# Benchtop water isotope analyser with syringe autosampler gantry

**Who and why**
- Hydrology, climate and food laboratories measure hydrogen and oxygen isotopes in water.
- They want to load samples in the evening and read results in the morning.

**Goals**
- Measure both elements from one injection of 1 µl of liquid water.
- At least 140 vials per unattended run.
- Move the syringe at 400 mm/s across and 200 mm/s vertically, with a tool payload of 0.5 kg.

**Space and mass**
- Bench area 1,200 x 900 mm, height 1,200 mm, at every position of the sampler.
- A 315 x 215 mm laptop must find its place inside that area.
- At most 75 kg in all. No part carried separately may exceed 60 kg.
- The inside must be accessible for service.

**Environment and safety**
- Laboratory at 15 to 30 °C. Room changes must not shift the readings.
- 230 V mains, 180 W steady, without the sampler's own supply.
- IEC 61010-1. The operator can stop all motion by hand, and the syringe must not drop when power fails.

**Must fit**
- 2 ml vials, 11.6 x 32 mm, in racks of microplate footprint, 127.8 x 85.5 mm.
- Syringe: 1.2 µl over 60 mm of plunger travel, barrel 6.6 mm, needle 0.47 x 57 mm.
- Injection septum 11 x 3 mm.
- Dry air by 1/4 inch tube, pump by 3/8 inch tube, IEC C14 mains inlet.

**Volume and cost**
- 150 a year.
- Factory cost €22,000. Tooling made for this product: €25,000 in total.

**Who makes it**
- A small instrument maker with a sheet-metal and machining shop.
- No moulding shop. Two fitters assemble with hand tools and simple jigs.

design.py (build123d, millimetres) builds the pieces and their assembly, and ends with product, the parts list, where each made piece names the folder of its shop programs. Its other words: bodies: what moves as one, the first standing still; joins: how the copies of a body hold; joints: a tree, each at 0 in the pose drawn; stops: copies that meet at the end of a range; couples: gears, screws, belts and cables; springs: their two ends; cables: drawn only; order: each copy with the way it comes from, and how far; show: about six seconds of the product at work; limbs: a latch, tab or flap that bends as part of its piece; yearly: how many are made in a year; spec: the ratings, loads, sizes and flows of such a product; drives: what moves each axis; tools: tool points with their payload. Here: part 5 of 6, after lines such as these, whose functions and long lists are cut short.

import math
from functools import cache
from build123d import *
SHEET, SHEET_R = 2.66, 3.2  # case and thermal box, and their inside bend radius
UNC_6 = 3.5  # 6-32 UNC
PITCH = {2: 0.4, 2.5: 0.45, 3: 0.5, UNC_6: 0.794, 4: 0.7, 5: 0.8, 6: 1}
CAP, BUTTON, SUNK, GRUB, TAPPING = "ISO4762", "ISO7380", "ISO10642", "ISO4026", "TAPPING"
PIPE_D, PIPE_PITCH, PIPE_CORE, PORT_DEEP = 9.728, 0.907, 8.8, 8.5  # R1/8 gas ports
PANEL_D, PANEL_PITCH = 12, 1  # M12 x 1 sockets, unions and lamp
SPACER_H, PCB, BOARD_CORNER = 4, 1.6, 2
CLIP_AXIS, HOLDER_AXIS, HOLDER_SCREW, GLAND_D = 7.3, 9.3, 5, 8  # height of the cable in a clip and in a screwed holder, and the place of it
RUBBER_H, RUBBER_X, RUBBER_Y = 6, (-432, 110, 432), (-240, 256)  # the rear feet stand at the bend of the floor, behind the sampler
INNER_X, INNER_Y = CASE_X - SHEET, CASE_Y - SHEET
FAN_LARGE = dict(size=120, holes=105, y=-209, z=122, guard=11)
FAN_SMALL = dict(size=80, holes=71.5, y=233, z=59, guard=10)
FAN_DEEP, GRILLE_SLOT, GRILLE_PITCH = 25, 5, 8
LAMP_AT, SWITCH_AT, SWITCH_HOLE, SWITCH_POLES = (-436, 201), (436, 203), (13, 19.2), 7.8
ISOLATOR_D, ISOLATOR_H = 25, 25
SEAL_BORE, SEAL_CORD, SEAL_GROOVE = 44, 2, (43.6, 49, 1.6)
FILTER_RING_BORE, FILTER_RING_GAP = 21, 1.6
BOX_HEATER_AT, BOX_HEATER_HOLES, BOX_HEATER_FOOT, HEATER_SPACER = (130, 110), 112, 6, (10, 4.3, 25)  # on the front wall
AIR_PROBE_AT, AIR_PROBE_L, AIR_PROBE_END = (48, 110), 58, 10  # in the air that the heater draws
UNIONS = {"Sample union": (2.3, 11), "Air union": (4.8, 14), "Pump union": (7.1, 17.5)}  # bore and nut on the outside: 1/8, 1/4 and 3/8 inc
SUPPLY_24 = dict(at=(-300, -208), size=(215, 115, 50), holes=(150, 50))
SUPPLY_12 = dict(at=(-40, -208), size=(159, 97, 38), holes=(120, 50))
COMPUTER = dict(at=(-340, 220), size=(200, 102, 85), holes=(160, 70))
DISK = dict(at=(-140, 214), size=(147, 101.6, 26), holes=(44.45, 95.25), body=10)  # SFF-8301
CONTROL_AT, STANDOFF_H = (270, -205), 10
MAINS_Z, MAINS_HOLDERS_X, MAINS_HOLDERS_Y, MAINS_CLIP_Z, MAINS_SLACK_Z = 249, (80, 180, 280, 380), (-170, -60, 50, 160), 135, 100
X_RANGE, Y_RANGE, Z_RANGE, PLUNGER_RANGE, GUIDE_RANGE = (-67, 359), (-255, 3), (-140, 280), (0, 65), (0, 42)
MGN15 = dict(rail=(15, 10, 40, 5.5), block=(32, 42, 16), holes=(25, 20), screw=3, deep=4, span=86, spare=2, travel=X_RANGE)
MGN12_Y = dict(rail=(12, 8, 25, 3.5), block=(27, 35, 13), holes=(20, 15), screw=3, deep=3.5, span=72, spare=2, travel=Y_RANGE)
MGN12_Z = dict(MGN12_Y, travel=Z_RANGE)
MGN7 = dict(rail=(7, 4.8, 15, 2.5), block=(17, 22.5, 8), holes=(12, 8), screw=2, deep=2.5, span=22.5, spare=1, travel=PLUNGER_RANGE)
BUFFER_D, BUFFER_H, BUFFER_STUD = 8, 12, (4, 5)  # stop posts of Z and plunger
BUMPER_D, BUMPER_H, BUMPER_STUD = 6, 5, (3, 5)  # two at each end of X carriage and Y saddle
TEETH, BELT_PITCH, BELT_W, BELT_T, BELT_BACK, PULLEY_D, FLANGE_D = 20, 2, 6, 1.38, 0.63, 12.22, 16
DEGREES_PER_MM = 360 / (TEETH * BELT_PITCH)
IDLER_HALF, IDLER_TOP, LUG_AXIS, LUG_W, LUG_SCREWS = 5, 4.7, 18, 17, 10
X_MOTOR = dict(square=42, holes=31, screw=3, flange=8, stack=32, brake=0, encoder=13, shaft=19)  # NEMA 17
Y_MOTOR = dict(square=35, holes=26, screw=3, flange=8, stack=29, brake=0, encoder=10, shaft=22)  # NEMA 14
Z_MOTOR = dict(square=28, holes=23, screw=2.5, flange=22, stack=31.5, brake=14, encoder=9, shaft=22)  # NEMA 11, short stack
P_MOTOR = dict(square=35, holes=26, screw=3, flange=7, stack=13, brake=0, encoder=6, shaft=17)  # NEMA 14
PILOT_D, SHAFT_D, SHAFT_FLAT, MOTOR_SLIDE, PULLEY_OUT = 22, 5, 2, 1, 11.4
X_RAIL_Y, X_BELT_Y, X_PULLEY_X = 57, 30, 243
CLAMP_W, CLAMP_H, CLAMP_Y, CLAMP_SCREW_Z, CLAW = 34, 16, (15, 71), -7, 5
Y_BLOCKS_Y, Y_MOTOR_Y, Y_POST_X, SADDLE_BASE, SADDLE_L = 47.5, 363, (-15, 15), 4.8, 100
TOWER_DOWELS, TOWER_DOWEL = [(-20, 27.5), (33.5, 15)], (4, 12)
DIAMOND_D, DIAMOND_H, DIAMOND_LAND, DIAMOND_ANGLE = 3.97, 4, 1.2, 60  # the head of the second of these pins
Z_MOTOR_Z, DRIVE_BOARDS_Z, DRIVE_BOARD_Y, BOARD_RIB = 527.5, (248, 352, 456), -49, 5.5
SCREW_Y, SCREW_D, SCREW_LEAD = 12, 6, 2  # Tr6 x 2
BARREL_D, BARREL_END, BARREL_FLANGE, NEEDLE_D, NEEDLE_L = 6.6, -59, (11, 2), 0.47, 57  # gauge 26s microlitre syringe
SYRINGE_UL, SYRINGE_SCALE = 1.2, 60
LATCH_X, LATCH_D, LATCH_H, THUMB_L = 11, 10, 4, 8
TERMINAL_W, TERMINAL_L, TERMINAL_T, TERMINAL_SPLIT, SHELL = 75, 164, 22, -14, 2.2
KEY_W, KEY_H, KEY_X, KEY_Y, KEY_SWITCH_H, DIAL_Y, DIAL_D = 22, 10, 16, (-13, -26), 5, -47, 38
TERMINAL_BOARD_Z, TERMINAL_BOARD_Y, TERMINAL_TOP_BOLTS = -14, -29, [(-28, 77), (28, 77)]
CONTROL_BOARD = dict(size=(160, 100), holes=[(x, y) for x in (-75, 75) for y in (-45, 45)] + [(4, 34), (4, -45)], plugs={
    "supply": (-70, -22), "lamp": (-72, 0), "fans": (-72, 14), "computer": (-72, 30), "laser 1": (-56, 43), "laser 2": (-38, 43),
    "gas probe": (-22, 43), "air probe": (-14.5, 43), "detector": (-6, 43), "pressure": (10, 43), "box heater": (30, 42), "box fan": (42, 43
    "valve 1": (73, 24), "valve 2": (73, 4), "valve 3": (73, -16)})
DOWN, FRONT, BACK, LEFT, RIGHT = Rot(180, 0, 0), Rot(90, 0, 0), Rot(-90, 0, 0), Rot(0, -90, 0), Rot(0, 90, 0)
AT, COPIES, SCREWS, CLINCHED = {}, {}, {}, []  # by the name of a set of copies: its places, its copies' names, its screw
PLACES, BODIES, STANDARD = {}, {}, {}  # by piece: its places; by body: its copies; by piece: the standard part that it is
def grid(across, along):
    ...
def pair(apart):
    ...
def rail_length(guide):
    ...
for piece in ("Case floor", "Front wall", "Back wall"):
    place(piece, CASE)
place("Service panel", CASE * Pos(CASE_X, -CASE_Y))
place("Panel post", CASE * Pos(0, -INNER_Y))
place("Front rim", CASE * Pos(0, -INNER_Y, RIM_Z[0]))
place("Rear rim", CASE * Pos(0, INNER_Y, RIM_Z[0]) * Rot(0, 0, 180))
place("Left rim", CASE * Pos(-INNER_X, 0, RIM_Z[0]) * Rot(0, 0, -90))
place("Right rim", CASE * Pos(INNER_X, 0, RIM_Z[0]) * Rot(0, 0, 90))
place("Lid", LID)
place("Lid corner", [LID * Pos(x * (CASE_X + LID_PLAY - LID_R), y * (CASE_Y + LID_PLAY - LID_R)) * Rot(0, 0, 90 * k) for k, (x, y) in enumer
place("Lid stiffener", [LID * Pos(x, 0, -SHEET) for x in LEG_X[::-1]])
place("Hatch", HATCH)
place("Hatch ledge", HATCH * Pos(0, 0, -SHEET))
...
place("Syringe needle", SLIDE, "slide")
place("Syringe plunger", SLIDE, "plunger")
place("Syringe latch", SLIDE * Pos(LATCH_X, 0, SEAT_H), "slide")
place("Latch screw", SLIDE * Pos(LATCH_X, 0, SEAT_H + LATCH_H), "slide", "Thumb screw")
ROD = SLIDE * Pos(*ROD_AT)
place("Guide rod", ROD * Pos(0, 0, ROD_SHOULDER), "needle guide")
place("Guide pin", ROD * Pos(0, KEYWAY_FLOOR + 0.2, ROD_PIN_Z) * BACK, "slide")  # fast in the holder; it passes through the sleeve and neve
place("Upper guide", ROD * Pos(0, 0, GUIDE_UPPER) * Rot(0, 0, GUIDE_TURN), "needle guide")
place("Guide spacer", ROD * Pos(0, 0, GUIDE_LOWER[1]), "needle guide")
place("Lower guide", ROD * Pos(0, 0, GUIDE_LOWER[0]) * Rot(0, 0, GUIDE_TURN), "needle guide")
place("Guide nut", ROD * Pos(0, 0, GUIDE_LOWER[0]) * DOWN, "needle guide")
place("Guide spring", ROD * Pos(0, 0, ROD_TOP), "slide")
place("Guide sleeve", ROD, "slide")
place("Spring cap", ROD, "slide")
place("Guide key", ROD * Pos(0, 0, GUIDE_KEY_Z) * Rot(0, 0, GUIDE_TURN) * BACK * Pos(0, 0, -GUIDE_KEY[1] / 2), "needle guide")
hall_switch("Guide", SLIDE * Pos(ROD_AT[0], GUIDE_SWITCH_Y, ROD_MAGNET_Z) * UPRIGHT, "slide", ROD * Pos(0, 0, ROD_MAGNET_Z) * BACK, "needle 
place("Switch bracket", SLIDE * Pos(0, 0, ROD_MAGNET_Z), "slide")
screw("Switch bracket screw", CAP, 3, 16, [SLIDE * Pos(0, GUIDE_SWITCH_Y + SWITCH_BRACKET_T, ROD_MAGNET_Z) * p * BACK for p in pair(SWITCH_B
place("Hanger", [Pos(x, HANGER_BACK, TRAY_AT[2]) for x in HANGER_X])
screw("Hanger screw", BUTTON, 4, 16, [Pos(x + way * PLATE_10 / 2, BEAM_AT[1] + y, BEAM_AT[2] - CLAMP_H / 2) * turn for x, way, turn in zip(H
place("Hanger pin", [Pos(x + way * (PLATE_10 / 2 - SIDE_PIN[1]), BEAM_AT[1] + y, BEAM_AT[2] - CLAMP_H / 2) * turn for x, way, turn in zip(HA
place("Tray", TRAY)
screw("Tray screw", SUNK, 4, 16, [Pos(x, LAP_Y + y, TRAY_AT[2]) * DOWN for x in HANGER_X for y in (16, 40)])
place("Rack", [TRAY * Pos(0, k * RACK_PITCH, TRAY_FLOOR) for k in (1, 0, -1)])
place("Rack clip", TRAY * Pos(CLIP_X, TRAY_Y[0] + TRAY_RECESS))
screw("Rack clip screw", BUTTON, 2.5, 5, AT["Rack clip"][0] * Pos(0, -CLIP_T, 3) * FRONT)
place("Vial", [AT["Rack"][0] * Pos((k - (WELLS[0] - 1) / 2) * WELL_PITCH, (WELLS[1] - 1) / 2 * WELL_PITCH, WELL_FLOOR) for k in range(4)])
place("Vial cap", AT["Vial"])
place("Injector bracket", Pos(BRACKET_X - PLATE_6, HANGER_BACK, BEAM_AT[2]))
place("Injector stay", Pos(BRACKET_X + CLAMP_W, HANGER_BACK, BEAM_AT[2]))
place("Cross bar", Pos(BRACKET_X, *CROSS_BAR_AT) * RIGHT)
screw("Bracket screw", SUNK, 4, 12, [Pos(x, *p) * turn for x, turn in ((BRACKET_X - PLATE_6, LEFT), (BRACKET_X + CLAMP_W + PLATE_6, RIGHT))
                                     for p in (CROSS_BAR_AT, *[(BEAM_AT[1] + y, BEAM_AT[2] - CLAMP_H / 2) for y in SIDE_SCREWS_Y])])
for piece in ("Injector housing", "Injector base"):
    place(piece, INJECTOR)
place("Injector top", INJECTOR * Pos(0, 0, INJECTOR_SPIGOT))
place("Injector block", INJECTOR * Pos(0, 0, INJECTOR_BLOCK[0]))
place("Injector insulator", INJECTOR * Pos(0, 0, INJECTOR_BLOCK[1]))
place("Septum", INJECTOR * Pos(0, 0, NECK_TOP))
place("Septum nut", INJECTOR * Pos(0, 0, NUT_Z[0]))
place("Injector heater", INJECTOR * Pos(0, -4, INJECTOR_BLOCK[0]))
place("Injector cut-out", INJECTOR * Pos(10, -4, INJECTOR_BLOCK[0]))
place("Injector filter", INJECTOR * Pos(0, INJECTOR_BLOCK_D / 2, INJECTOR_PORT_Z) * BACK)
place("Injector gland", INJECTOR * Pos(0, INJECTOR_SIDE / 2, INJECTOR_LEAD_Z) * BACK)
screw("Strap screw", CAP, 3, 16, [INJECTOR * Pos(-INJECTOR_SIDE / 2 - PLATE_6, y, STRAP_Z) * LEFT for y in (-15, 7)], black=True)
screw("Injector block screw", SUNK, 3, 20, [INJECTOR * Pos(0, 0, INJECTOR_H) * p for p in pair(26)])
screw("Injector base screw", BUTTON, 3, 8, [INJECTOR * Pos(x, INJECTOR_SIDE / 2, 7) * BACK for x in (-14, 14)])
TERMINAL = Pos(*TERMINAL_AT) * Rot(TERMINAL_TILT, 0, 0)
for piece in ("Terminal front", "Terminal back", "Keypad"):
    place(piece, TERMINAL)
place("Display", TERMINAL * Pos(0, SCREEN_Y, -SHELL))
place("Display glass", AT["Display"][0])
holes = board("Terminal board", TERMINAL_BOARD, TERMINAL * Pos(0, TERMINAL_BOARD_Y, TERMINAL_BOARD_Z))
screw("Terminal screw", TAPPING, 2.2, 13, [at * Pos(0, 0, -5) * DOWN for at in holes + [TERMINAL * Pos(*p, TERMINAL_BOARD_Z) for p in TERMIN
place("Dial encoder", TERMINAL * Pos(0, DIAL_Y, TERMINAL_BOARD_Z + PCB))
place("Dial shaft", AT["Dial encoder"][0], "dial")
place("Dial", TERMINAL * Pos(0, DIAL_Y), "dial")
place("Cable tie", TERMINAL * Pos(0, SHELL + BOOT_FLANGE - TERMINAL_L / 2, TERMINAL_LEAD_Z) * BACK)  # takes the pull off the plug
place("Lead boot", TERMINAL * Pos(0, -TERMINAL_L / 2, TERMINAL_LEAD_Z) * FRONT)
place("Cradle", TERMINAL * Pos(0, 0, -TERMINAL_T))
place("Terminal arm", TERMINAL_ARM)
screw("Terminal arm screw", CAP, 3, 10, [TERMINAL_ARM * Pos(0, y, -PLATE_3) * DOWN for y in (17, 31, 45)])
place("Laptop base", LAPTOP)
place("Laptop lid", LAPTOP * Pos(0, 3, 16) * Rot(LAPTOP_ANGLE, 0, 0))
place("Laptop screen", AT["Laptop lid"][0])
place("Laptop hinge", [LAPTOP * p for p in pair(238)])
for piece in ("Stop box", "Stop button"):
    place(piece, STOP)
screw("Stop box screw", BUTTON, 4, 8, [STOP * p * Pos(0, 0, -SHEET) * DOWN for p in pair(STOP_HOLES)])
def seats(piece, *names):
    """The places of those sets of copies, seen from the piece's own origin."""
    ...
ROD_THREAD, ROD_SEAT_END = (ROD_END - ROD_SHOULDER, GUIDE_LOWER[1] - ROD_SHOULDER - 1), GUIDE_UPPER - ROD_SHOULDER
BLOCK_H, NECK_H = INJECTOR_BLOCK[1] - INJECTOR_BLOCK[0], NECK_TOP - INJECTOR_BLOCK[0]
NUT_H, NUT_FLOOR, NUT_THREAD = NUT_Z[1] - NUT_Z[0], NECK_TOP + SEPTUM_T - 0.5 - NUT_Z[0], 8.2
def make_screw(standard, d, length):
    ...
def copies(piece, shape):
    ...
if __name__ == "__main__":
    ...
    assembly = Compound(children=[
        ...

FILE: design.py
        *copies("Cap screw M2.5x6", make_screw(CAP, 2.5, 6)),  # Cap screw M2.5x6
        *copies("Cap screw M2.5x8", make_screw(CAP, 2.5, 8)),  # Cap screw M2.5x8
        *copies("Cap screw M2x6", make_screw(CAP, 2, 6)),  # Cap screw M2x6
        *copies("Cap screw M3x10", make_screw(CAP, 3, 10)),  # Cap screw M3x10
        *copies("Cap screw M3x10 black", make_screw(CAP, 3, 10)),  # Cap screw M3x10 black
        *copies("Cap screw M3x16", make_screw(CAP, 3, 16)),  # Cap screw M3x16
        *copies("Cap screw M3x16 black", make_screw(CAP, 3, 16)),  # Cap screw M3x16 black
        *copies("Cap screw M3x20", make_screw(CAP, 3, 20)),  # Cap screw M3x20
        *copies("Cap screw M3x25", make_screw(CAP, 3, 25)),  # Cap screw M3x25
        *copies("Cap screw M3x45", make_screw(CAP, 3, 45)),  # Cap screw M3x45
        *copies("Cap screw M3x6", make_screw(CAP, 3, 6)),  # Cap screw M3x6
        *copies("Cap screw M3x8", make_screw(CAP, 3, 8)),  # Cap screw M3x8
        *copies("Cap screw M4x16", make_screw(CAP, 4, 16)),  # Cap screw M4x16
        *copies("Cap screw M4x20", make_screw(CAP, 4, 20)),  # Cap screw M4x20
        *copies("Cap screw M4x35", make_screw(CAP, 4, 35)),  # Cap screw M4x35
        *copies("Cap screw M5x20", make_screw(CAP, 5, 20)),  # Cap screw M5x20
        *copies("Cap screw M6x25", make_screw(CAP, 6, 25)),  # Cap screw M6x25
        *copies("Set screw M3x5", make_screw(GRUB, 3, 5)),  # Set screw M3x5
        *copies("Sunk screw M3x10", make_screw(SUNK, 3, 10)),  # Sunk screw M3x10
        *copies("Sunk screw M3x20", make_screw(SUNK, 3, 20)),  # Sunk screw M3x20
        *copies("Sunk screw M3x6", make_screw(SUNK, 3, 6)),  # Sunk screw M3x6
        *copies("Sunk screw M3x8", make_screw(SUNK, 3, 8)),  # Sunk screw M3x8
        *copies("Sunk screw M3x8 black", make_screw(SUNK, 3, 8)),  # Sunk screw M3x8 black
        *copies("Sunk screw M4x12", make_screw(SUNK, 4, 12)),  # Sunk screw M4x12
        *copies("Sunk screw M4x16", make_screw(SUNK, 4, 16)),  # Sunk screw M4x16
        *copies("Sunk screw M4x25", make_screw(SUNK, 4, 25)),  # Sunk screw M4x25
        *copies("Tapping screw 2.2x13", make_screw(TAPPING, 2.2, 13)),  # Tapping screw 2.2x13
    ])


# ================================================================ pieces
SHEET_ALU, PLATE_ALU, EXTRUDED = "aluminium 5052-H32", "aluminium 6061-T6", "aluminium 6063-T6"
STAINLESS, ACETAL = "stainless steel 304", "acetal (POM)"
BLACK, WHITE, BARE, DARK = "#17171a paint", "#f0f0ee paint", "aluminium", "#1c1c1e anodised"
MADE = [  # material, finish, pieces
    (SHEET_ALU, BLACK, "Case floor", "Front wall", "Back wall", "Service panel", "Panel post", "Front rim", "Rear rim", "Left rim", "Right rim", "Lid", "Lid stiffener", "Hatch", "Hatch ledge"),
    (PLATE_ALU, BLACK, "Lid corner"),
    (SHEET_ALU, BARE, "Valve shelf", "Thermal box", "Box lid", "Board tray", "X tensioner", "Belt keeper", "Supply tray", "Computer tray"),
    (SHEET_ALU, WHITE, "Beam cover", "Rail cover", "Tower cover", "Tower foot", "Cradle", "Terminal arm"),
    (EXTRUDED, WHITE, "Leg", "Beam", "Arm", "Spine"),
    (EXTRUDED, BARE, "Leg clamp", "Hanger clamp", "Clamp jaw"),
    (EXTRUDED, "#1d4f91 paint", "Injector housing"),
    (PLATE_ALU, "#1d4f91 paint", "Injector top", "Injector base"),
    (PLATE_ALU, WHITE, "Foot", "Left beam cap", "Right beam cap", "Arm flange", "Arm cap", "Hanger", "Tray", "Injector bracket", "Injector stay"),
    (PLATE_ALU, DARK, "Optical plate", "Launch cap", "Lens tube", "Lens spacer", "Detector cap", "Y saddle", "Syringe seat"),
    (PLATE_ALU, BARE, "Box spacer", "Saddle", "Saddle cap", "Laser sink", "X carriage", "Y motor plate", "Z motor plate", "Idler lug", "Slide plate", "Motor shelf", "Coupling",
     "Plunger slider", "Syringe holder", "Syringe latch", "Spring cap", "Switch bracket", "Cross bar"),
    (STAINLESS, "stainless steel", "Cavity tube", "Cavity head", "Manifold", "Plunger chuck", "Injector block", "Guide spring"),
    ("alloy steel 42CrMo4", "blackened steel", "Guide rod"),
    ("stainless spring steel 301", "stainless steel", "Rack clip"),
    ("brass C360", "brass", "Septum nut"),
    (ACETAL, "black plastic", "Guide spacer", "Upper guide", "Lower guide", "Guide sleeve"),
    (ACETAL, "#ece6d2 plastic", "Rack"),
    ("PTFE", "white plastic", "Injector insulator"),
    ("PC", "clear", "Window"),
    ("PA12", "black plastic", "Belt clamp", "Ribbon guide"),
    ("PA12", "#f0f0ee plastic", "Tower cap"),
    ("PA12", "#d9d9d9 plastic", "Terminal front", "Terminal back", "Dial"),
    ("PA12", "#85868a plastic", "Keypad"),
    ("foam", "dark grey plastic", "Floor foam", "Lid foam", "Front foam", "Rear foam", "End foam"),
    ("FR4", "green plastic", "Control board", "Preamplifier board", "Sampler board", "Drive board", "Terminal board"),
]
PIECES = {name: {"folder": name.lower().replace(" ", "_"), "material": material, "finish": finish} for material, finish, *names in MADE for name in names} | STANDARD


def thread(d, start, end, at=Pos(), male=False, pitch=None):
    """A thread from start to end along the z axis of at."""
    ends = [[round(v, 3) for v in (at * Pos(0, 0, z)).position] for z in (start, end)]
    return {"male": male, "d": d, "pitch": pitch or PITCH[d], "from": ends[0], "to": ends[1]}


def unit_threads(piece, name, past=1.5):
    """The tapped holes of a unit that is screwed on through the sheet."""
    _, d, length = SCREWS[name]
    own = len(AT[name]) // len(AT[piece])
    return [thread(d, -SHEET, -length - past, at) for at in seats(piece, name)[:own]]


def buy(piece, name, finish=None, material=None, grams=None, threads=None, **more):
    entry = {"bought": name, "finish": finish, "material": material, "grams": grams, "threads": threads} | more
    PIECES[piece] = {key: value for key, value in entry.items() if value}


PIPE_STUB = [thread(PIPE_D, 0, -7, male=True, pitch=PIPE_PITCH)]
PIECES["Rack clip"]["flexible"] = True
PIECES["Guide rod"]["threads"] = [thread(4, *ROD_THREAD, male=True)]
PIECES["Injector block"]["threads"] = [thread(PANEL_D, NECK_H, NECK_H - 9, male=True, pitch=PANEL_PITCH)]
PIECES["Septum nut"]["threads"] = [thread(PANEL_D, 0, NUT_THREAD, pitch=PANEL_PITCH)]
for piece, name in {"Clinch nut M3": "CLINCH M3", "Clinch nut M4": "CLINCH M4", "Control standoff": "STANDOFF M3x10", "Tray standoff": "STANDOFF M3x6", "Earth stud": "STUD M4x12", "Main earth stud": "STUD M4x15",
                    "Earth nut": "ISO4032 M4", "Clamp nut": "ISO4032 M3", "Panel nut": "ISO4035 M12x1", "Foot washer": "ISO7089 M5", "Guide pin": "ISO2338 2.5x10", "Rod magnet": "MAGNET 4x2",
                    "Box stud": "STUD M6x20", "Cap dowel": "ISO2338 3x10", "Dowel": "ISO2338 4x12", "Magnet": "MAGNET 4x6", "Bearing outer ring": "BEARING 623", "Bearing inner ring": "BEARING 623"}.items():
    buy(piece, name, "stainless steel")
buy("Guide nut", "ISO4032 M4", "blackened steel")
buy("O-ring", f"ORING {SEAL_BORE}x{SEAL_CORD}", "black rubber", "rubber FKM")
buy("Filter ring", f"ORING {FILTER_RING_BORE}x{SEAL_CORD}", "black rubber", "rubber FKM")
buy("Power jack", "DC supply inlet 5.5 x 2.1, 36 V 5 A", "black plastic", "PA6", 2, [thread(8, 0, -8, male=True, pitch=1)])
buy("Beam lamp", "LED 3, flat top", "green plastic")
buy("Rubber foot", "screw-on rubber foot 30 x 6 with a steel washer moulded in", "black rubber", "rubber", 4)
buy("Foot pad", "spacer 22 x 5.5 x 6", "#c8c8c8 plastic", "PA6", 2.5)
buy("Board spacer", "spacer 6 x 3.2 x 4", "white plastic", "PA6", 0.1)
for size, fan, grams, watts in (("Large", FAN_LARGE, 160, 3), ("Small", FAN_SMALL, 80, 1.5)):
    buy(f"{size} fan", f"fan {fan['size']} x 25, 24 V {watts} W, with M4 inserts", "black plastic", "PBT-GF30", grams, [thread(4, 0, -9, p) for p in grid(fan["holes"], fan["holes"])])
    buy(f"{size} fan guard", f"fan guard {fan['size']}", "#17171a plastic", "ABS", grams / 3)
buy("Lamp", "panel lamp M12, green LED 24 V 0.3 W", "chrome", "brass C360", 12, [thread(PANEL_D, 0, -14, male=True, pitch=PANEL_PITCH)])
buy("Lamp lens", PIECES["Lamp"]["bought"], "#39b58a plastic", "PC", 0.5)
buy("Mains switch", "rocker switch, two-pole, snap-in, 250 V 6 A", "black plastic", "PA6", 5)
buy("Mains inlet", "mains inlet IEC 60320 C14 with fuse 250 V 4 A and filter", "black plastic", "PA6", 60)
buy("Earth lug", "ring terminal M4", "tin", "copper", 1.5)
buy("Earth washer", "toothed lock washer DIN 6798 A 4.3", "stainless steel", STAINLESS, 0.14)
buy("Cable bush", "slit cable grommet 11 x 8.5", "black rubber", "rubber EPDM", 0.5)
buy("Lead bush", "slit cable grommet 11 x 8.5, for a wall of 6", "black rubber", "rubber EPDM", 0.6)
buy("Ribbon bush", "slit cable grommet 17 x 14", "black rubber", "rubber EPDM", 0.9)
buy("Hole plug", "blind grommet 17", "#f0f0ee plastic", "rubber EPDM", 2)
buy("Cable holder", "cable tie mount with M3 insert and tie", "white plastic", "PA6", 1, [thread(3, 0, 4, Pos(HOLDER_SCREW, 0))])
buy("Hanger pin", "spring pin ISO 8752 4 x 16", "stainless steel", "stainless spring steel 301", 1)
buy("Diamond pin", f"dowel pin {TOWER_DOWEL[0]} m6 x {TOWER_DOWEL[1]}, ground, with a diamond locating head {DIAMOND_D} x {DIAMOND_H}", "stainless steel", STAINLESS, 1.1)
buy("Guide key", "spring pin ISO 8752 1.5 x 8", "stainless steel", "stainless spring steel 301", 0.07)
buy("Cable clip", "self-adhesive cable clip for 8.5", "white plastic", "PA6", 0.5)
buy("Cable tie", "cable tie 2.5", "white plastic", "PA6", 0.1)
buy("Lead boot", "cable grommet with a ribbed bend protector, for a lead of 4", "#c9cacc plastic", "TPE", 0.5)
buy("Tube grommet", "cable grommet 12 x 8", "black rubber", "rubber EPDM", 0.7)
buy("Socket", "panel socket M12, 8 poles, 60 V 4 A", "nickel", "brass C360", 14, [thread(PANEL_D, *span, male=True, pitch=PANEL_PITCH) for span in ((0, -12), (3.5, 12))])
buy("Plug", "cable plug M12, 8 poles, keyed, 60 V 4 A", "black plastic", "PA6", 9, [thread(PANEL_D, 5, 12, pitch=PANEL_PITCH)])
buy("24 V supply", "enclosed power supply 230 V to 24 V 320 W", "aluminium", "aluminium", 900, unit_threads("24 V supply", "24 V supply screw"))
buy("12 V supply", "enclosed power supply 230 V to 12 V 100 W", "aluminium", "aluminium", 520, unit_threads("12 V supply", "12 V supply screw"))
buy("Computer", "fanless embedded computer 12 V 35 W with RS-485 and a triggered digitizer card", "dark grey paint", "aluminium", 2200, unit_threads("Computer", "Computer screw"))
buy("Disk", "hard disk 3.5 inch, 12 V 6 W", "aluminium", "aluminium", 600, unit_threads("Disk", "Disk screw", 1))
buy("Disk screw", "button screw 6-32 UNC x 1/4", "stainless steel", STAINLESS, 0.8, [thread(UNC_6, 0, -SCREWS["Disk screw"][2], male=True)])
for piece, outside in zip(UNIONS, ("1/8", "1/4", "3/8")):
    buy(piece, f"bulkhead union M12, 1/4 inch tube to {outside} inch tube", "stainless steel", "stainless steel 316", 36, [thread(PANEL_D, 0, -14, male=True, pitch=PANEL_PITCH)])
buy("Tube fitting", "compression fitting R1/8 for 1/4 inch tube", "stainless steel", "stainless steel 316", 24, PIPE_STUB)
buy("Injector filter", "in-line filter 2 micron, long R1/8 to 1/8 inch tube", "stainless steel", "stainless steel 316", 22, PIPE_STUB)
buy("Pressure sensor", "absolute pressure sensor 0 to 130 mbar, R1/8, 5 V", "stainless steel", "stainless steel 316", 80, PIPE_STUB)
buy("Gas probe", "thermistor probe 10 k, R1/8", "stainless steel", "stainless steel 316", 15, PIPE_STUB)
buy("Valve", "solenoid valve 2/2, normally closed, 24 V 4 W", "stainless steel", "stainless steel 316", 180, unit_threads("Valve", "Valve screw"))
buy("Isolator", "rubber isolator 25 x 25, M6 inside at both ends", "black rubber", "rubber NR", 28, [thread(6, 0, 8.5), thread(6, ISOLATOR_H, ISOLATOR_H - 8.5)])
buy("Box grommet", "cable grommet 32 x 26", "black rubber", "rubber EPDM", 3)
buy("Injector gland", "cable gland M8 x 1, for 3 to 5", "nickel", "brass C360", 7, [thread(GLAND_D, 0, -5, male=True, pitch=1)])
buy("Mirror", "cavity mirror 50.8 x 9.5, fused silica, coated for 1.39 micron", "clear", "glass", 42)
buy("Lens", "plano-convex condenser lens 40, focal length 50", "clear", "glass", 22)
buy("Band filter", "band filter 25 x 3, 1.39 micron", "clear", "glass", 3.5)
buy("Detector", "InGaAs photodiode 3 mm, TO-8, 5 V", "nickel", "steel", 6)
buy("Collimator", "fibre collimator in a tilt mount", DARK, "aluminium", 28)

buy("Laser", "DFB diode laser 1.39 micron, butterfly case with cooler, 2 V 0.2 W", "gold", "steel", 16)
buy("Box heater", "fan heater 24 V 80 W with thermostat and thermal fuse, the fan on leads of its own", "aluminium", "aluminium", 380,
    [thread(4, 0, BOX_HEATER_FOOT, p) for p in pair(BOX_HEATER_HOLES)])
buy("Heater spacer", "spacer 10 x 4.3 x 25", "white plastic", "PA6-GF30", 2.2)
buy("Air probe", "thermistor probe 10 k for air, M8 x 1", "black plastic", "PBT-GF30", 3, [thread(GLAND_D, 0, -8, male=True, pitch=1)])
buy("Injector heater", "cartridge heater 6.35 x 20, 24 V 30 W, with thermistor", "stainless steel", STAINLESS, 4)
buy("Injector cut-out", "thermal fuse 130 C 250 V 10 A, insulated in a closed glass-fibre sleeve, both leads at one end", "white plastic", "glass fibre", 1.5)
buy("Septum", "septum 11 x 3, pierced", "#b5472f plastic", "silicone", 0.33)
buy("Buffer", "screw-in stop post 8 x 12, M4, with a urethane jacket", "black rubber", "steel", 3.5, [thread(BUFFER_STUD[0], 0, -BUFFER_STUD[1], male=True)])
buy("Bumper", "urethane bumper 6 x 5 on a stud M3", "black rubber", "TPU", 0.5, [thread(BUMPER_STUD[0], 0, -BUMPER_STUD[1], male=True)])
buy("Home switch", "three-wire Hall switch, open collector, 5 V", "black plastic", "PBT-GF30", 1.5)
buy("Pulley", "timing pulley GT2, 20 teeth, bore 5", "aluminium", "aluminium", 6, [thread(3, FLANGE_D / 2, SHAFT_D / 2, Pos(0, 0, 7.3) * RIGHT)])
buy("Idler", "idler pulley GT2 with ball bearings", "aluminium", "aluminium", 3)
buy("Idler hub", PIECES["Idler"]["bought"], "steel", "steel", 1)
buy("Ribbon clip", "flat cable clip, screw-on, with a gripping rib", "white plastic", "PA6", 0.4)
buy("Thumb screw", f"knurled thumb screw M3 x {THUMB_L}", "stainless steel", STAINLESS, 1.9, [thread(3, 0, -THUMB_L, male=True)])
buy("Lead screw", f"lead screw Tr{SCREW_D} x {SCREW_LEAD} with flanged nut", "stainless steel", STAINLESS, 30)
buy("Lead nut", PIECES["Lead screw"]["bought"], "black plastic", ACETAL, 2)
for piece, finish, material, grams in (("barrel", "clear", "glass", 6.5), ("needle", "stainless steel", STAINLESS, 0.1), ("plunger", "stainless steel", STAINLESS, 1.2)):
    buy(f"Syringe {piece}", f"syringe {SYRINGE_UL} microlitres on a scale of {SYRINGE_SCALE}, plunger wire in the needle, gauge 26s, {NEEDLE_L} long", finish, material, grams)
buy("Vial", "sample vial 2 mL, 11.6 x 32, with septum cap", "clear", "glass", 2.4, prop=True)
buy("Vial cap", PIECES["Vial"]["bought"], "#e8e8e8 plastic", "PP", 0.4, prop=True)
buy("Display", "TFT display 3.5 inch, 3.3 V 0.4 W", "#3b3d42 plastic", "ABS", 22)
buy("Display glass", PIECES["Display"]["bought"], "#dfe5ee plastic", "glass", 8)
buy("Dial encoder", "rotary encoder 12 mm with detents, push switch and knurled shaft, 5 V", "nickel", "steel", 2.5)
buy("Dial shaft", PIECES["Dial encoder"]["bought"], "aluminium", "aluminium", 1)
buy("Stop box", "emergency-stop button in a box 68 x 68 x 50, latching, two normally closed contacts, two glands, M4 inserts", "#f2c200 plastic", "PC", 120, unit_threads("Stop box", "Stop box screw"))
buy("Stop button", PIECES["Stop box"]["bought"], "#c4161c plastic", "PA6", 25)
for piece, finish, grams in (("base", "#1b1b1d plastic", 860), ("lid", "#1b1b1d plastic", 300), ("screen", "#e3e6ee plastic", 110), ("hinge", "#9a9b9e plastic", 15)):
    buy(f"Laptop {piece}", "laptop 13 inch, convertible", finish, "PC-ABS", grams)
for axis, motor, rating, grams, guide, kind in (
        ("X", X_MOTOR, "42 mm, 36 V 1.7 A, 0.32 N m", (34, 220, 30, 0, 75), MGN15, "MGN15C"),
        ("Y", Y_MOTOR, "35 mm, 36 V 1.5 A, 0.25 N m", (24, 140, 16, 0, 50), MGN12_Y, "MGN12C"),
        ("Z", Z_MOTOR, "28 mm, 36 V 1 A, 0.06 N m, with 6.6:1 planetary gearhead, 24 V brake of 0.1 N m", (85, 90, 12, 45, 36), MGN12_Z, "MGN12C"),
        ("Plunger", P_MOTOR, "35 mm, 36 V 0.6 A, 0.05 N m", (20, 58, 8, 0, 22), MGN7, "MGN7C")):
    name = f"two-phase brushless servo motor {rating}, with encoder and index"
    buy(f"{axis} motor flange", name, "aluminium", "aluminium", grams[0], [thread(motor["screw"], 0, -6, p) for p in grid(motor["holes"], motor["holes"])])
    buy(f"{axis} motor", name, "blackened steel", "steel", grams[1])
    buy(f"{axis} encoder", name, "black plastic", "PA6", grams[2])
    buy(f"{axis} motor shaft", name, "steel", "steel", grams[4])
    if motor["brake"]:
        buy(f"{axis} brake", name, "steel", "steel", grams[3])
    name, (wide, high, *_), top = f"linear guide {kind}, rail {rail_length(guide):g} long", guide["rail"], guide["block"][2]
    buy(f"{axis} rail", name, "stainless steel", "steel", round(0.007 * wide * high * rail_length(guide)))
    buy(f"{axis} block", name, "stainless steel", "steel", {15: 59, 12: 34, 7: 10}[wide], [thread(guide["screw"], top, top - guide["deep"], p) for p in grid(*guide["holes"][::-1])])
for axis, centres in (("X", 2 * X_PULLEY_X), ("Y", Y_MOTOR_Y - LUG_AXIS), ("Z", Z_MOTOR_Z - LUG_AXIS)):
    buy(f"{axis} belt", f"timing belt GT2, 6 wide, cut to {2 * centres + TEETH * BELT_PITCH:g}", "black rubber", "rubber", round(centres / 55))

# ================================================================ joins and joints
def first(name):
    return COPIES[name][0]


def spot(at, x=0, y=0, z=0):
    return [round(v, 3) for v in (at * Pos(x, y, z)).position]


def heading(at):
    return [round(v, 5) for v in Plane(at).z_dir]


# All set screws, all screws on the moving bodies and the nut of the needle guide go in with a removable thread locker.
# The two screws of the window go in dry: the locker would craze its polycarbonate.
JOINS = [[copy, first(host), how] for how, pairs in {
    "weld": [("Front wall", "Case floor"), ("Back wall", "Case floor"), ("Panel post", "Front wall"), ("Front rim", "Front wall"), ("Left rim", "Front wall"), ("Rear rim", "Back wall"),
             ("Right rim", "Back wall"), ("Lid corner", "Lid"), ("Lid stiffener", "Lid"), ("Hatch ledge", "Lid"), ("Cavity head", "Cavity tube"), ("Cradle", "Terminal arm")],
    "press": CLINCHED + [("Control standoff", "Case floor"), ("Main earth stud", "Case floor"), ("Panel earth stud", "Service panel"), ("Lid earth stud", "Lid stiffener"), ("Hatch stud", "Hatch"),
                         ("Tray standoff", "Board tray"), ("Guide pin", "Syringe holder"), ("Dial", "Dial shaft"), ("Lamp lens", "Lamp"), ("Stop button", "Stop box"), ("Bearing outer ring", "Syringe seat"),
                         ("Unit standoff", "Case floor"), ("Box stud", "Case floor"), ("Cap dowel", "Cavity head"), ("Tower dowel", "Arm flange"), ("Z dog", "Slide plate"), ("Guide key", "Guide rod")],
    "glue": [("Floor foam", "Thermal box"), ("Front foam", "Thermal box"), ("Rear foam", "Thermal box"), ("End foam", "Thermal box"), ("Lid foam", "Box lid"), ("Display", "Terminal front"),
             ("Detector", "Detector cap"), ("Beam lamp", "Beam"), ("Injector heater", "Injector block"), ("Injector cut-out", "Injector block"), ("Bearing inner ring", "Lead screw"),
             ("Syringe needle", "Syringe barrel"), ("Panel clip", "Service panel"), ("Wing clip", "Spine"), ("X clamp nut", "X belt clamp"), ("Y clamp nut", "Y belt clamp"),
             ("X magnet", "X carriage"), ("Y magnet", "Y saddle"), ("Z magnet", "Slide plate"), ("Plunger magnet", "Plunger slider"), ("Guide magnet", "Guide rod"),
             ("X idler screw", "X idler nut"), ("Y idler screw", "Y idler lug"), ("Z idler screw", "Z idler lug")],
    "snap": [("Mains switch", "Service panel")],
    "solder": [("Dial encoder", "Terminal board")],
    "clamp": [("Saddle cap", "Cavity tube")],
    "rests": [("Rack", "Tray"), ("Vial", "Rack"), ("Terminal back", "Cradle"), ("Laptop base", "Lid")],
}.items() for name, host in pairs for copy in COPIES[name]]
JOINS += [[pin, COPIES["Hanger"][k // 2], "press"] for k, pin in enumerate(COPIES["Hanger pin"])]

SLIDES = [  # joint, its guide, on, moves, direction, range, the copies that meet at the low and at the high end
    ("x", "X", "frame", "carriage", [1, 0, 0], X_RANGE, zip(COPIES["X bumper"][::2], ("Left beam cap-1", "Right beam cap-1"))),
    ("y", "Y", "carriage", "arm", [0, 1, 0], Y_RANGE, zip(COPIES["Y bumper"][::-2], ("Y motor plate-1", "Arm flange-1"))),
    ("z", "Z", "arm", "slide", [0, 0, 1], Z_RANGE, zip(2 * COPIES["Z dog"], COPIES["Z buffer"])),
    ("plunger", "Plunger", "slide", "plunger", [0, 0, 1], PLUNGER_RANGE, zip(2 * COPIES["Plunger slider"], COPIES["Plunger buffer"]))]
JOINTS = [{"name": name, "type": "slide", "on": on, "moves": moves, "at": spot(AT[f"{axis} block"][0]), "axis": way, "range": list(span)} for name, axis, on, moves, way, span, _ in SLIDES]
for joint, clear in zip(JOINTS, ({"z": 100}, {"z": 100}, {"x": 175})):
    joint["after"] = clear  # the needle is lifted before it travels, and goes far down only beside the tray
STOPS = [{"joint": name, "at": at, "between": list(meeting)} for name, *_, span, ends in SLIDES for at, meeting in zip(span, ends)]
JOINTS += [{"name": "needle guide", "type": "slide", "on": "slide", "moves": "needle guide", "at": spot(ROD), "axis": [0, 0, 1], "range": list(GUIDE_RANGE)},
           {"name": "plunger rotor", "type": "hinge", "on": "slide", "moves": "plunger rotor", "at": spot(SPINDLE), "axis": [0, 0, 1]},
           {"name": "dial", "type": "hinge", "on": "frame", "moves": "dial", "at": spot(AT["Dial"][0]), "axis": heading(TERMINAL), "holds_by": ["Dial shaft-1", "Dial encoder-1"]}]
STOPS += [{"joint": "needle guide", "at": at, "between": ["Guide rod-1", "Guide pin-1"]} for at in GUIDE_RANGE]
# The last 0.25 of a key's way is the travel of its switch, which stands rigid on the board
KEYS = [{"name": f"key {k + 1}", "of": "Keypad-1", "box": [[min(2 * way, 30 * way), y - 6, TERMINAL_BOARD_Z], [max(2 * way, 30 * way), y + 6, 2]], "at": spot(TERMINAL, 2 * way, y + 1, -SHELL - 0.5),
         "axis": heading(TERMINAL * Rot(-90 * way, 0, 0)), "range": [0, 2.3]} for k, (way, y) in enumerate((way, y) for way in (-1, 1) for y in KEY_Y)]
COUPLES = [{"follows": "plunger rotor", "drive": "plunger", "ratio": -360 / SCREW_LEAD, "between": ["Lead screw-1", "Lead nut-1"], "unit": True}]
for axis, on, way, sign in (("X", "frame", [0, 0, 1], -1), ("Y", "arm", [1, 0, 0], -1), ("Z", "arm", [1, 0, 0], 1)):
    key, pulley, belt = axis.lower(), first(f"{axis} pulley"), first(f"{axis} belt")
    JOINTS += [{"name": f"{key} {wheel}", "type": "hinge", "on": on, "moves": f"{key} {wheel}", "at": spot(AT[f"{axis} {piece}"][0]), "axis": way} for wheel, piece in (("rotor", "pulley"), ("idler", "idler"))]
    COUPLES += [{"follows": f"{key} rotor", "drive": key, "ratio": sign * DEGREES_PER_MM, "between": [first(f"{axis} belt clamp"), pulley], "belt": belt},
                {"follows": f"{key} idler", "drive": f"{key} rotor", "between": [first(f"{axis} idler"), pulley], "belt": belt}]

# ================================================================ order of assembly
ABOVE, BELOW, AHEAD, BEHIND, LEFTWARD, RIGHTWARD = [0, 0, 1], [0, 0, -1], [0, -1, 0], [0, 1, 0], [-1, 0, 0], [1, 0, 0]


def put(way, *names, **more):
    """One step that brings those sets from way, or along a path of moves."""
    step = {"put": [copy for name in names for copy in COPIES.get(name, [name])]} | more
    return [step | ({"path": way} if isinstance(way[0], list) else {"from": way, "travel": 1200})]


def fit(*names, back=False):
    """Steps that bring each copy of those sets along its own axis."""
    steps = []
    for name in names:
        ways = {}
        for copy, at in zip(COPIES[name], AT[name]):
            ways.setdefault(tuple(heading(at * DOWN if back else at)), []).append(copy)
        steps += [{"put": copies, "from": list(way), "travel": SCREWS[name][2] + 2 if name in SCREWS else 30} for way, copies in ways.items()]
    return steps


def unit(name, way, *steps):
    """A group that is built aside, and then brought from way."""
    return [{"group": name, "steps": sum(steps, [])}] + put(way, f"@{name}")


def motor_parts(axis):
    return [f"{axis} {part}" for part in ("motor flange", "motor", "encoder", "brake", "motor shaft") if f"{axis} {part}" in COPIES]


def guide_steps(axis, guide):
    """Rail and blocks; the blocks are pushed aside for the screws under them."""
    rail, middle = AT[f"{axis} rail"][0], sum((at.position for at in AT[f"{axis} block"]), Vector()) / len(AT[f"{axis} block"])
    hidden = [copy for copy, at in zip(COPIES[f"{axis} rail screw"], AT[f"{axis} rail screw"]) if (at.position - middle).length < guide["span"] / 2 + 4]
    aside = {copy: [round(v) for v in Plane(rail).x_dir * (guide["span"] + 8)] for copy in COPIES[f"{axis} block"]}
    way = {"from": heading(rail), "travel": 14}
    return (put(heading(rail), f"{axis} rail", f"{axis} block") + [{"put": [copy for copy in COPIES[f"{axis} rail screw"] if copy not in hidden]} | way, {"put": hidden, "aside": aside} | way]
            + fit(f"{axis} home switch", f"{axis} switch screw"))


def idler_steps(axis):
    return put(heading(AT[f"{axis} idler"][0]), f"{axis} idler hub", f"{axis} idler") + fit(f"{axis} idler screw")


def belt_step(axis):
    return [{"put": COPIES[f"{axis} belt"], "in_place": "wound"}]


def jaw_steps(which, ways):
    """Each jaw is hooked in beside its clamp, slid home from that way, and screwed."""
    steps = [step for way, jaw in zip(ways, COPIES["Clamp jaw"][which]) for step in put([[way * (CLAMP_W + 8), 0, 0], *HOOK_FRONT], jaw)]
    return steps + [{"put": COPIES["Jaw screw"][which], "from": AHEAD, "travel": SCREWS["Jaw screw"][2] + 2}]


HOOK_REAR, HOOK_FRONT, OFF_LEGS = [[0, 6, -10], [0, 0, -400]], [[0, -6, -10], [0, 0, -30]], [[0, -6, 10], [0, 0, 400]]  # along the flanks of the beam's dovetail
OUT_FRONT, OUT_REAR = [[0, 0, 5], [0, 12, 0], [0, 0, 300]], [[0, 0, 5], [0, -17, 0], [0, 0, 300]]  # round the flanges of the rims
OUT_OF_WING, BESIDE_BELT = [[-15, 0, 0], [0, 4.5, 0], [-150, 0, 0]], [[-15, 0, 0], [0, -25, 0], [-150, 0, 0]]
Z_RAISED = {copy: [0, 0, 100] for body in ("slide", "plunger", "plunger rotor", "needle guide") for copy in BODIES[body]}
TERMINAL_UP, TERMINAL_FACE, TERMINAL_REAR = [round(v, 5) for v in Plane(TERMINAL).y_dir], heading(TERMINAL), heading(TERMINAL * DOWN)

TUB_STEPS = (
    put(ABOVE, "Case floor") + fit("Panel floor nut", "Rubber foot nut") + put(BELOW, "Control standoff", "Unit standoff", "Main earth stud", "Box stud") + put(AHEAD, "Front wall")
    + unit("back wall", BEHIND, put(ABOVE, "Back wall"), fit("Inlet nut")) + unit("post", ABOVE, put(ABOVE, "Panel post"), fit("Panel post nut"))
    + unit("front rim", ABOVE, put(ABOVE, "Front rim"), fit("Front rim nut", "Panel top nut")) + unit("rear rim", ABOVE, put(ABOVE, "Rear rim"), fit("Rear rim nut"))
    + unit("left rim", ABOVE, put(ABOVE, "Left rim"), fit("Left rim nut")) + unit("right rim", ABOVE, put(ABOVE, "Right rim"), fit("Right rim nut", "Panel side nut"))
    + fit("Rubber foot", "Rubber foot screw") + put([[20, 0, 0], [0, 40, 0], [0, 0, 300]], "Large fan") + put([[20, 0, 0], [0, -40, 0], [0, 0, 300]], "Small fan")
    + fit("Large fan guard", "Small fan guard", "Large fan screw", "Small fan screw")
    + put(AHEAD, "Lamp", "Lamp lens") + put(BEHIND, "Mains inlet") + fit("Inlet screw")
    + unit("supplies", OUT_FRONT, put(ABOVE, "Supply tray"), fit("24 V supply", "12 V supply", "24 V supply screw", "12 V supply screw"))
    + unit("computer", OUT_REAR, put(ABOVE, "Computer tray"), fit("Computer", "Disk", "Computer screw", "Disk screw"))
    + fit("Front rim holder", "Right rim holder", "Front rim holder screw", "Right rim holder screw")
    + fit("Supply tray screw", "Computer tray screw", "Main earth washer", "Main earth lug", "Main earth nut")
    + sum((put(ABOVE, lug) for lug in COPIES["Bond lug"]), []) + fit("Bond washer", "Bond nut", "Control board", "Control board screw")
    + unit("valves", [[0, -60, 0], [0, 0, 300]], put(ABOVE, "Valve shelf"), fit("Valve shelf nut"), unit("manifold", ABOVE, put(ABOVE, "Manifold"), fit("Manifold fitting")),
           put(ABOVE, "Valve"), fit("Valve screw", "Manifold screw"))
    + fit("Valve shelf screw", "Heater socket", "Gas union", "Panel nut"))
CAVITY_STEPS = (
    put(ABOVE, "Cavity tube") + fit("Cavity head", "Cap dowel", "Mirror seal", "Mirror", "Mirror cushion", "Launch cap", "Launch cap screw", "Collimator", "Collimator screw", "Lens tube", "Lens tube screw")
    + fit("Lens", back=True) + fit("Lens spacer", "Band filter", "Filter ring", "Detector cap", "Detector", "Preamplifier spacer", "Preamplifier board", "Detector screw", "Cavity fitting")
    + fit("Pressure sensor", "Gas probe"))
BOX_STEPS = (
    put(ABOVE, "Thermal box") + fit("Box lid nut", "Box grommet", "Tube grommet")
    + put(ABOVE, "Floor foam") + put([[0, 20, 0], [0, 0, 150]], "Front foam") + put([[0, -20, 0], [0, 0, 150]], "Rear foam") + put(ABOVE, "End foam"))

OPTICS_STEPS = (
    fit("Isolator")
    + unit("optics", ABOVE, put(ABOVE, "Optical plate"), fit("Saddle", "Saddle screw", "Laser sink", "Laser sink screw", "Laser", "Laser screw"),
           unit("cavity", ABOVE, CAVITY_STEPS), put(ABOVE, "Saddle cap"), fit("Saddle cap screw"))
    + fit("Optical plate screw") + put([[0, 25, 0], [0, 0, 150]], "Heater spacer") + put(ABOVE, "Box heater") + fit("Box heater screw") + put([[0, -AIR_PROBE_L - 5, 0], [0, 0, 200]], "Air probe")
    + unit("box lid", ABOVE, put(ABOVE, "Box lid"), put(BELOW, "Lid foam")) + fit("Box lid screw"))
BEAM_STEPS = (
    put(ABOVE, "Beam") + put([[0, 8, 0], [40, 0, 0]], "Beam lamp") + fit("Lead bush", "Web bush", "Ribbon bush", "Hole plug", "Terminal socket", "Data socket")
    + put(RIGHTWARD, "Beam holder") + fit("Beam holder screw")
    + unit("x motor", LEFTWARD, put(ABOVE, *motor_parts("X")), put(ABOVE, "X pulley"), fit("X pulley screw")) + fit("X motor screw") + guide_steps("X", MGN15)
    + unit("x tensioner", ABOVE, put(ABOVE, "X tensioner"), fit("X idler nut"), idler_steps("X")) + fit("Tensioner screw")
    + unit("x clamp", ABOVE, put(ABOVE, "X belt clamp"), fit("X clamp nut")) + belt_step("X")
    + unit("carriage", ABOVE, put(ABOVE, "X carriage"), fit("X bumper", "X magnet")) + fit("X block screw", "X clamp screw")
    + unit("boards", RIGHTWARD, put(ABOVE, "Board tray"), fit("Board tray nut"), put(BELOW, "Tray standoff"), fit("Sampler board", "X drive", "Beam board screw"),
           put(RIGHTWARD, "Right beam cap"), fit("Board tray screw", "Power jack"))
    + put(LEFTWARD, "Left beam cap") + fit("Left cap screw", "Right cap screw"))
LEG_STEPS = sum((unit(f"leg {k + 1}", ABOVE, put(ABOVE, f"Leg-{k + 1}"), put(BELOW, f"Foot-{k + 1}"), put(BELOW, *COPIES["Foot screw"][4 * k:4 * k + 4]),
                      put(ABOVE, f"Leg clamp-{k + 1}"), put(ABOVE, *COPIES["Leg screw"][4 * k:4 * k + 4])) for k in range(2)), [])
TRAY_STEPS = (
    put(ABOVE, "Tray") + put(AHEAD, "Rack clip") + fit("Rack clip screw") + put(ABOVE, "Hanger") + fit("Tray screw") + put(ABOVE, *COPIES["Hanger clamp"][:2]) + fit("Hanger pin", "Hanger screw"))
INJECTOR_STEPS = (
    put(ABOVE, "Injector block") + put(BELOW, "Injector heater", "Injector cut-out") + fit("Injector insulator", "Injector top", "Injector block screw") + put(BELOW, "Injector housing")
    + fit("Injector filter", "Injector gland") + put(BELOW, "Injector base") + fit("Injector base screw", "Septum", "Septum nut") + put(LEFTWARD, "Injector bracket") + fit("Strap screw")
    + put(RIGHTWARD, "Cross bar", COPIES["Hanger clamp"][2]) + put(RIGHTWARD, "Injector stay") + fit("Bracket screw"))
ARM_STEPS = (
    put(ABOVE, "Arm") + guide_steps("Y", MGN12_Y) + sum((put(BEHIND, holder) for holder in COPIES["Arm holder"]), []) + fit("Arm holder screw")
    + unit("arm flange", AHEAD, put(ABOVE, "Arm flange"), put(BEHIND, "Y idler lug"), fit("Y lug screw", "Tower dowel"), idler_steps("Y")) + fit("Arm flange screw")
    + unit("y drive", BEHIND, put(ABOVE, "Y motor plate"), put(RIGHTWARD, *motor_parts("Y")), fit("Y motor screw", "Y pulley", "Y pulley screw"))
    + fit("Y plate screw") + put(BEHIND, "Arm cap") + fit("Arm cap screw") + unit("y clamp", [[5, 0, 0], [0, 0, -100]], put(ABOVE, "Y belt clamp"), fit("Y clamp nut")) + belt_step("Y")
    + unit("saddle", BELOW, put(ABOVE, "Y saddle"), fit("Y bumper", "Y magnet"), put(ABOVE, "Ribbon guide"), fit("Saddle clip", "Saddle clip screw"))
    + fit("Y block screw", "Y clamp screw", "Y tension screw"))
SLIDE_STEPS = (
    put(ABOVE, "Slide plate") + guide_steps("Plunger", MGN7) + fit("Plunger buffer", "Z dog", "Z magnet", "Ribbon clip", "Ribbon clip screw")
    + unit("plunger slider", AHEAD, put(ABOVE, "Plunger slider"), put(BELOW, "Plunger chuck"), fit("Chuck screw", "Plunger magnet"), put(ABOVE, "Lead screw", "Lead nut"), fit("Lead nut screw"))
    + fit("Plunger block screw")
    + unit("syringe tool", BELOW, put(ABOVE, "Syringe holder"), put(ABOVE, "Guide sleeve"),
           unit("guide switch", BEHIND, put(ABOVE, "Switch bracket"), fit("Guide home switch", "Guide switch screw")), fit("Switch bracket screw"),
           unit("needle guide", BELOW, put(ABOVE, "Guide rod"), put(BELOW, "Upper guide"), fit("Guide key", "Guide magnet"), put(BELOW, "Guide spacer"), put(BELOW, "Lower guide"), fit("Guide nut")),
           fit("Guide pin", "Guide spring"), put(ABOVE, "Spring cap"), put(ABOVE, "Syringe seat"), fit("Holder screw"), put(ABOVE, "Bearing outer ring", "Bearing inner ring"),
           put(ABOVE, "Syringe barrel", "Syringe needle", "Syringe plunger"), put(RIGHTWARD, "Syringe latch"), fit("Latch screw"))
    + fit("Seat screw", "Thumb screw"))
TOWER_STEPS = (
    unit("spine", AHEAD, put(ABOVE, "Spine"), fit("Spine bush", "Wing clip", "Z buffer"), put([[0, -40, 0], [-150, 0, 0]], "Z rail", "Z block"), guide_steps("Z", MGN12_Z)[1:],
         put(OUT_OF_WING, "Tower board spacer"), put(OUT_OF_WING, "Tower drive"), put(OUT_OF_WING, "Tower board screw"),
         unit("z drive", ABOVE, put(ABOVE, "Z motor plate"), put(LEFTWARD, *motor_parts("Z")), fit("Z motor screw", "Z pulley", "Z pulley screw")), fit("Z plate screw"))
    + fit("Spine screw") + unit("tower foot", BELOW, put(ABOVE, "Tower foot"), put(ABOVE, "Z idler lug"), fit("Z lug screw"), idler_steps("Z")) + fit("Tower foot screw")
    + put(BESIDE_BELT, "Z belt clamp") + belt_step("Z") + put(BESIDE_BELT, "Belt keeper") + unit("slide", [[0, -16, 0], [-150, 0, 0]], SLIDE_STEPS) + fit("Z block screw", "Z clamp screw")
    + put([[0, 0, 12], [0, -120, 0]], "Coupling") + put(AHEAD, COPIES["Coupling screw"][0])
    + unit("plunger drive", [[0, 0, 12], [-6, 0, 0], [0, -120, 0]], put(ABOVE, "Motor shelf"), put(ABOVE, *motor_parts("Plunger")), fit("Plunger motor screw"))
    + put(AHEAD, "Motor shelf screw") + put(AHEAD, COPIES["Coupling screw"][1])
    + put(AHEAD, "Window", "Tower cover") + fit("Window screw", "Tower cover screw", "Tower cap", "Tower cap screw"))
TERMINAL_STEPS = (
    put(ABOVE, "Terminal front") + fit("Lead boot", back=True) + put(TERMINAL_REAR, "Display", "Display glass") + put(TERMINAL_REAR, "Keypad")
    + unit("terminal board", TERMINAL_REAR, put(ABOVE, "Terminal board"), put(TERMINAL_FACE, "Dial encoder", "Dial shaft"))
    + [{"put": COPIES["Cable tie"], "in_place": "tied"}] + put(TERMINAL_REAR, "Terminal back") + fit("Terminal screw", "Dial"))
SAMPLER_STEPS = (
    BEAM_STEPS + unit("tray", HOOK_REAR, TRAY_STEPS) + unit("injector", HOOK_REAR, INJECTOR_STEPS) + jaw_steps(slice(2, 5), (1, -1, -1))
    + unit("cradle", BELOW, put(ABOVE, "Terminal arm"), put(TERMINAL_FACE, "Cradle")) + fit("Terminal arm screw") + unit("arm", ABOVE, ARM_STEPS, TOWER_STEPS) + fit("Y saddle screw")
    + put(RIGHTWARD, "Beam cover", "Rail cover") + fit("Beam cover screw", "Rail cover screw"))
ORDER = (
    TUB_STEPS + put(ABOVE, "Box spacer") + unit("thermal box", ABOVE, BOX_STEPS) + OPTICS_STEPS
    + unit("service panel", AHEAD, put(ABOVE, "Service panel"), fit("Mains switch", "Panel clip"), put(RIGHTWARD, "Panel earth stud"), fit("Panel earth washer", "Panel earth lug", "Panel earth nut"))
    + fit("Panel screw")
    + unit("lid", ABOVE, put(ABOVE, "Lid"), put(BELOW, "Lid corner", "Lid stiffener-2", "Hatch ledge"), unit("stiffener", BELOW, put(ABOVE, "Lid stiffener-1"), put(ABOVE, "Lid earth stud")),
           unit("hatch", ABOVE, put(ABOVE, "Hatch"), put(ABOVE, "Hatch stud")), fit("Hatch washer", "Hatch nut", "Lid earth washer", "Lid earth lug", "Lid earth nut"),
           put(ABOVE, "Stop box", "Stop button"), fit("Stop box screw"), put(ABOVE, "Foot pad"), LEG_STEPS, fit("Foot washer", "Foot bolt"))
    + fit("Front lid screw", "Rear lid screw", "Left lid screw", "Right lid screw")
    + unit("sampler", OFF_LEGS, SAMPLER_STEPS) + jaw_steps(slice(0, 2), (1, -1))  # two screws free the sampler from its legs again, before the lid is lifted
    + put([[0, 0, 30], [0, -400, 0]], "Rack", aside=Z_RAISED) + put([[0, 0, 30], [0, -400, 0]], "Vial", "Vial cap", aside=Z_RAISED)
    + unit("terminal", TERMINAL_UP, TERMINAL_STEPS)
    + put(ABOVE, "Laptop base", "Laptop lid", "Laptop screen", "Laptop hinge") + fit("Terminal plug", "Data plug", "Heater plug"))

# ================================================================ cables and gas lines
CABLES = []

def cable(d, colours, *way, frame=Pos(), radius=None, row=None):
    """Cores side by side, one for each colour, along corners, which they round. A corner is a Vector, or (x, y, z) or (x, y, z, radius) in frame;
    a body's name says what carries the corners after it. row: the step from pin to pin of the plug at which the cores start."""
    body, corners, colours = "frame", [], colours.split("/")
    for item in way:
        if isinstance(item, str):
            body = item
        else:
            point, own = (item, ()) if isinstance(item, Vector) else ((frame * Pos(*item[:3])).position, item[3:])
            corners.append((body, point, (*own, radius or (3 + 0.4 * len(colours)) * d)[0]))
    legs = [(b[1] - a[1]).normalized() for a, b in zip(corners, corners[1:])]
    side = legs[0].cross(legs[1] if legs[1:] else Vector(0.6, 0.8, 0)).normalized()
    through = [(*corners[0][:2], legs[0], side)]
    for (body, point, r), before, after in zip(corners[1:], legs, legs[1:]):
        angle = before.get_angle(after)
        if angle < 0.1:
            continue
        back = r * math.tan(math.radians(angle) / 2)
        through.append((body, point - before * back, before, side))
        side = side.rotate(Axis((0, 0, 0), before.cross(after)), angle)
        through.append((body, point + after * back, after, side))
    through.append((*corners[-1][:2], legs[-1], side))
    kept = [stop for stop, last in zip(through, [None] + through) if not last or (stop[1] - last[1]).length > 0.2]
    for k, colour in enumerate(colours):
        lane = k - (len(colours) - 1) / 2
        steps = [row if row and not n else side * d for n, (*_, side) in enumerate(kept)]
        CABLES.append({"d": d, "finish": f"{colour} plastic", "through": [[body, [round(v, 2) for v in point + step * lane], [round(v, 3) for v in toward]]
                                                                          for (body, point, toward, _), step in zip(kept, steps)]})


def plug(name, layout, key, rise, k=0):
    """The way from a board's plug, so far straight up from it."""
    return [(AT[name][k] * Pos(*layout["plugs"][key], PCB + z)).position for z in (0, rise)]


def tip(name, z, lead, k=0):
    """The way from the end of a fitting, so far along its axis."""
    return [(AT[name][k] * Pos(0, 0, v)).position for v in (z, z + lead)]


def terminal(name, unit, k, z, x=0):
    """The way from the k-th screw terminal of a supply up to the height z."""
    foot = (AT[name][0] * Pos(unit["size"][0] / 2 - 8 + x, (k - 3) * 9.5, 22)).position
    return [foot, Vector(foot.X, foot.Y, z)]


def control(key, z):
    return plug("Control board", CONTROL_BOARD, key, z - RUBBER_H - STANDOFF_H - PCB)


POWER, SIGNAL, HALL = "red/black", "grey/white", "red/white/black"
HALL_ROWS = {"home": Vector(0, 2, 0), "guide": Vector(0, 0, 2)}  # JST PH, on the drive boards in the tower

# ---- mains: live and neutral have reinforced insulation and sleeved, latching receptacles. They are tied along the rims, over all low-voltage leads,
# and hang in a loop by which the service panel can be laid down. Earth lies under a nut of its own; a second nut holds the wires to lid, supplies and panel
INLET, SWITCH = AT["Mains inlet"][0].position + Vector(0, -50, 0), AT["Mains switch"][0].position + Vector(0, 20, 0)
RIM_X, RIM_Y, PANEL_CLIP_Y = INNER_X - SHEET - HOLDER_AXIS, SHEET + HOLDER_AXIS - INNER_Y, CLIP_AXIS - INNER_Y


def from_switch(pole, tab):
    """From a tab of the mains switch down through the clip on the panel, to the bottom of the loop."""
    start, x, y = SWITCH + Vector(pole * SWITCH_POLES / 2, 0, 4 * tab), SWITCH.X + 1.4 * pole, PANEL_CLIP_Y + 1.4 * tab
    bend, low = start + Vector(0, 18 + 4 * tab, 0), RUBBER_H + MAINS_SLACK_Z + 2 * tab
    return [start, bend, (bend.X, bend.Y, 185), (x, y, 160), (x, y, low), (x - 20 * tab, -205, low)]


for k, (colour, pole) in enumerate((("brown", 1), ("blue", -1))):
    start, level, end = INLET + Vector(3.5 + 3.5 * pole, 0, 2 * pole - 2), RUBBER_H + MAINS_Z + 1.4 * pole, terminal("12 V supply", SUPPLY_12, k, 110, 3)
    cable(2.5, colour, start, start - Vector(0, 16, 0), (RIM_X, 205 + 2 * pole, level), (RIM_X, -205 - 2 * pole, level), *from_switch(pole, -1)[::-1])
    cable(2.5, colour, *from_switch(pole, 1), (410 + 2 * pole, RIM_Y, level), (45 - 2 * pole, RIM_Y, level), *end[::-1])
inlet_lug, panel_lug, lid_lug, to_lid, to_24, to_12, to_panel = ([(at * Pos(0, y, 2)).position for y in (15, 24)] for at in PLACES["Earth lug"])
cable(2.5, "green", INLET + Vector(11, 0, 6), (INLET.X + 11, 200, INLET.Z + 6), inlet_lug[1] + Vector(0, 26, 0), inlet_lug[0])
for lug, end in ((to_12, terminal("12 V supply", SUPPLY_12, 2, 50)), (to_24, terminal("24 V supply", SUPPLY_24, 2, 58))):
    cable(2.5, "green", *lug, (lug[1].X, lug[1].Y, end[1].Z), (lug[1].X, end[1].Y, end[1].Z), *end[::-1])
cable(2.5, "green", *to_panel, (to_panel[1].X, to_panel[1].Y, 96), (panel_lug[1].X - 8, panel_lug[1].Y + 25, 96), (panel_lug[1].X, panel_lug[1].Y, 96), panel_lug[0])
cable(2.5, "green", *to_lid, to_lid[1] + Vector(0, 0, 20), (455, 135, 120), (455, -120, 140, 25), (455, -120, 210, 25), (lid_lug[1].X, lid_lug[1].Y, 235), *lid_lug[::-1])  # slack to lift the lid
for k, colour in enumerate(("brown", "blue")):
    cable(2.5, colour, *terminal("12 V supply", SUPPLY_12, k, 75, -3), *terminal("24 V supply", SUPPLY_24, k, 75)[::-1])

# ---- analyzer, low voltage
OVER_BOX, COMPUTER_FRONT = 198, COMPUTER["at"][1] - COMPUTER["size"][1] / 2
cable(2.8, POWER, *terminal("24 V supply", SUPPLY_24, 5, 90), (170, -189, 90), *control("supply", 90)[::-1])
cable(2.2, POWER, *terminal("12 V supply", SUPPLY_12, 5, OVER_BOX + 14), (-320, 152, OVER_BOX + 14), (-320, 152, 60), (-320, COMPUTER_FRONT, 60))
cable(2, SIGNAL, *control("computer", OVER_BOX), (-260, 152, OVER_BOX), (-260, 152, 60), (-260, COMPUTER_FRONT, 60))
cable(2, POWER, (COMPUTER["at"][0] + COMPUTER["size"][0] / 2, DISK["at"][1], 28), (DISK["at"][0] + DISK["body"] - DISK["size"][0] / 2, DISK["at"][1], 28))
lamp = tip("Lamp", -24, -51)
cable(1.4, POWER, *control("lamp", lamp[0].Z), *lamp[::-1])
for fan in (FAN_LARGE, FAN_SMALL):
    x, y, z = -INNER_X + FAN_DEEP / 2, fan["y"] + 18, OVER_BOX + 4 * (fan is FAN_SMALL)
    cable(1.4, POWER, *control("fans", z), (x, y, z), (x, y, RUBBER_H + fan["z"] + fan["size"] / 2))
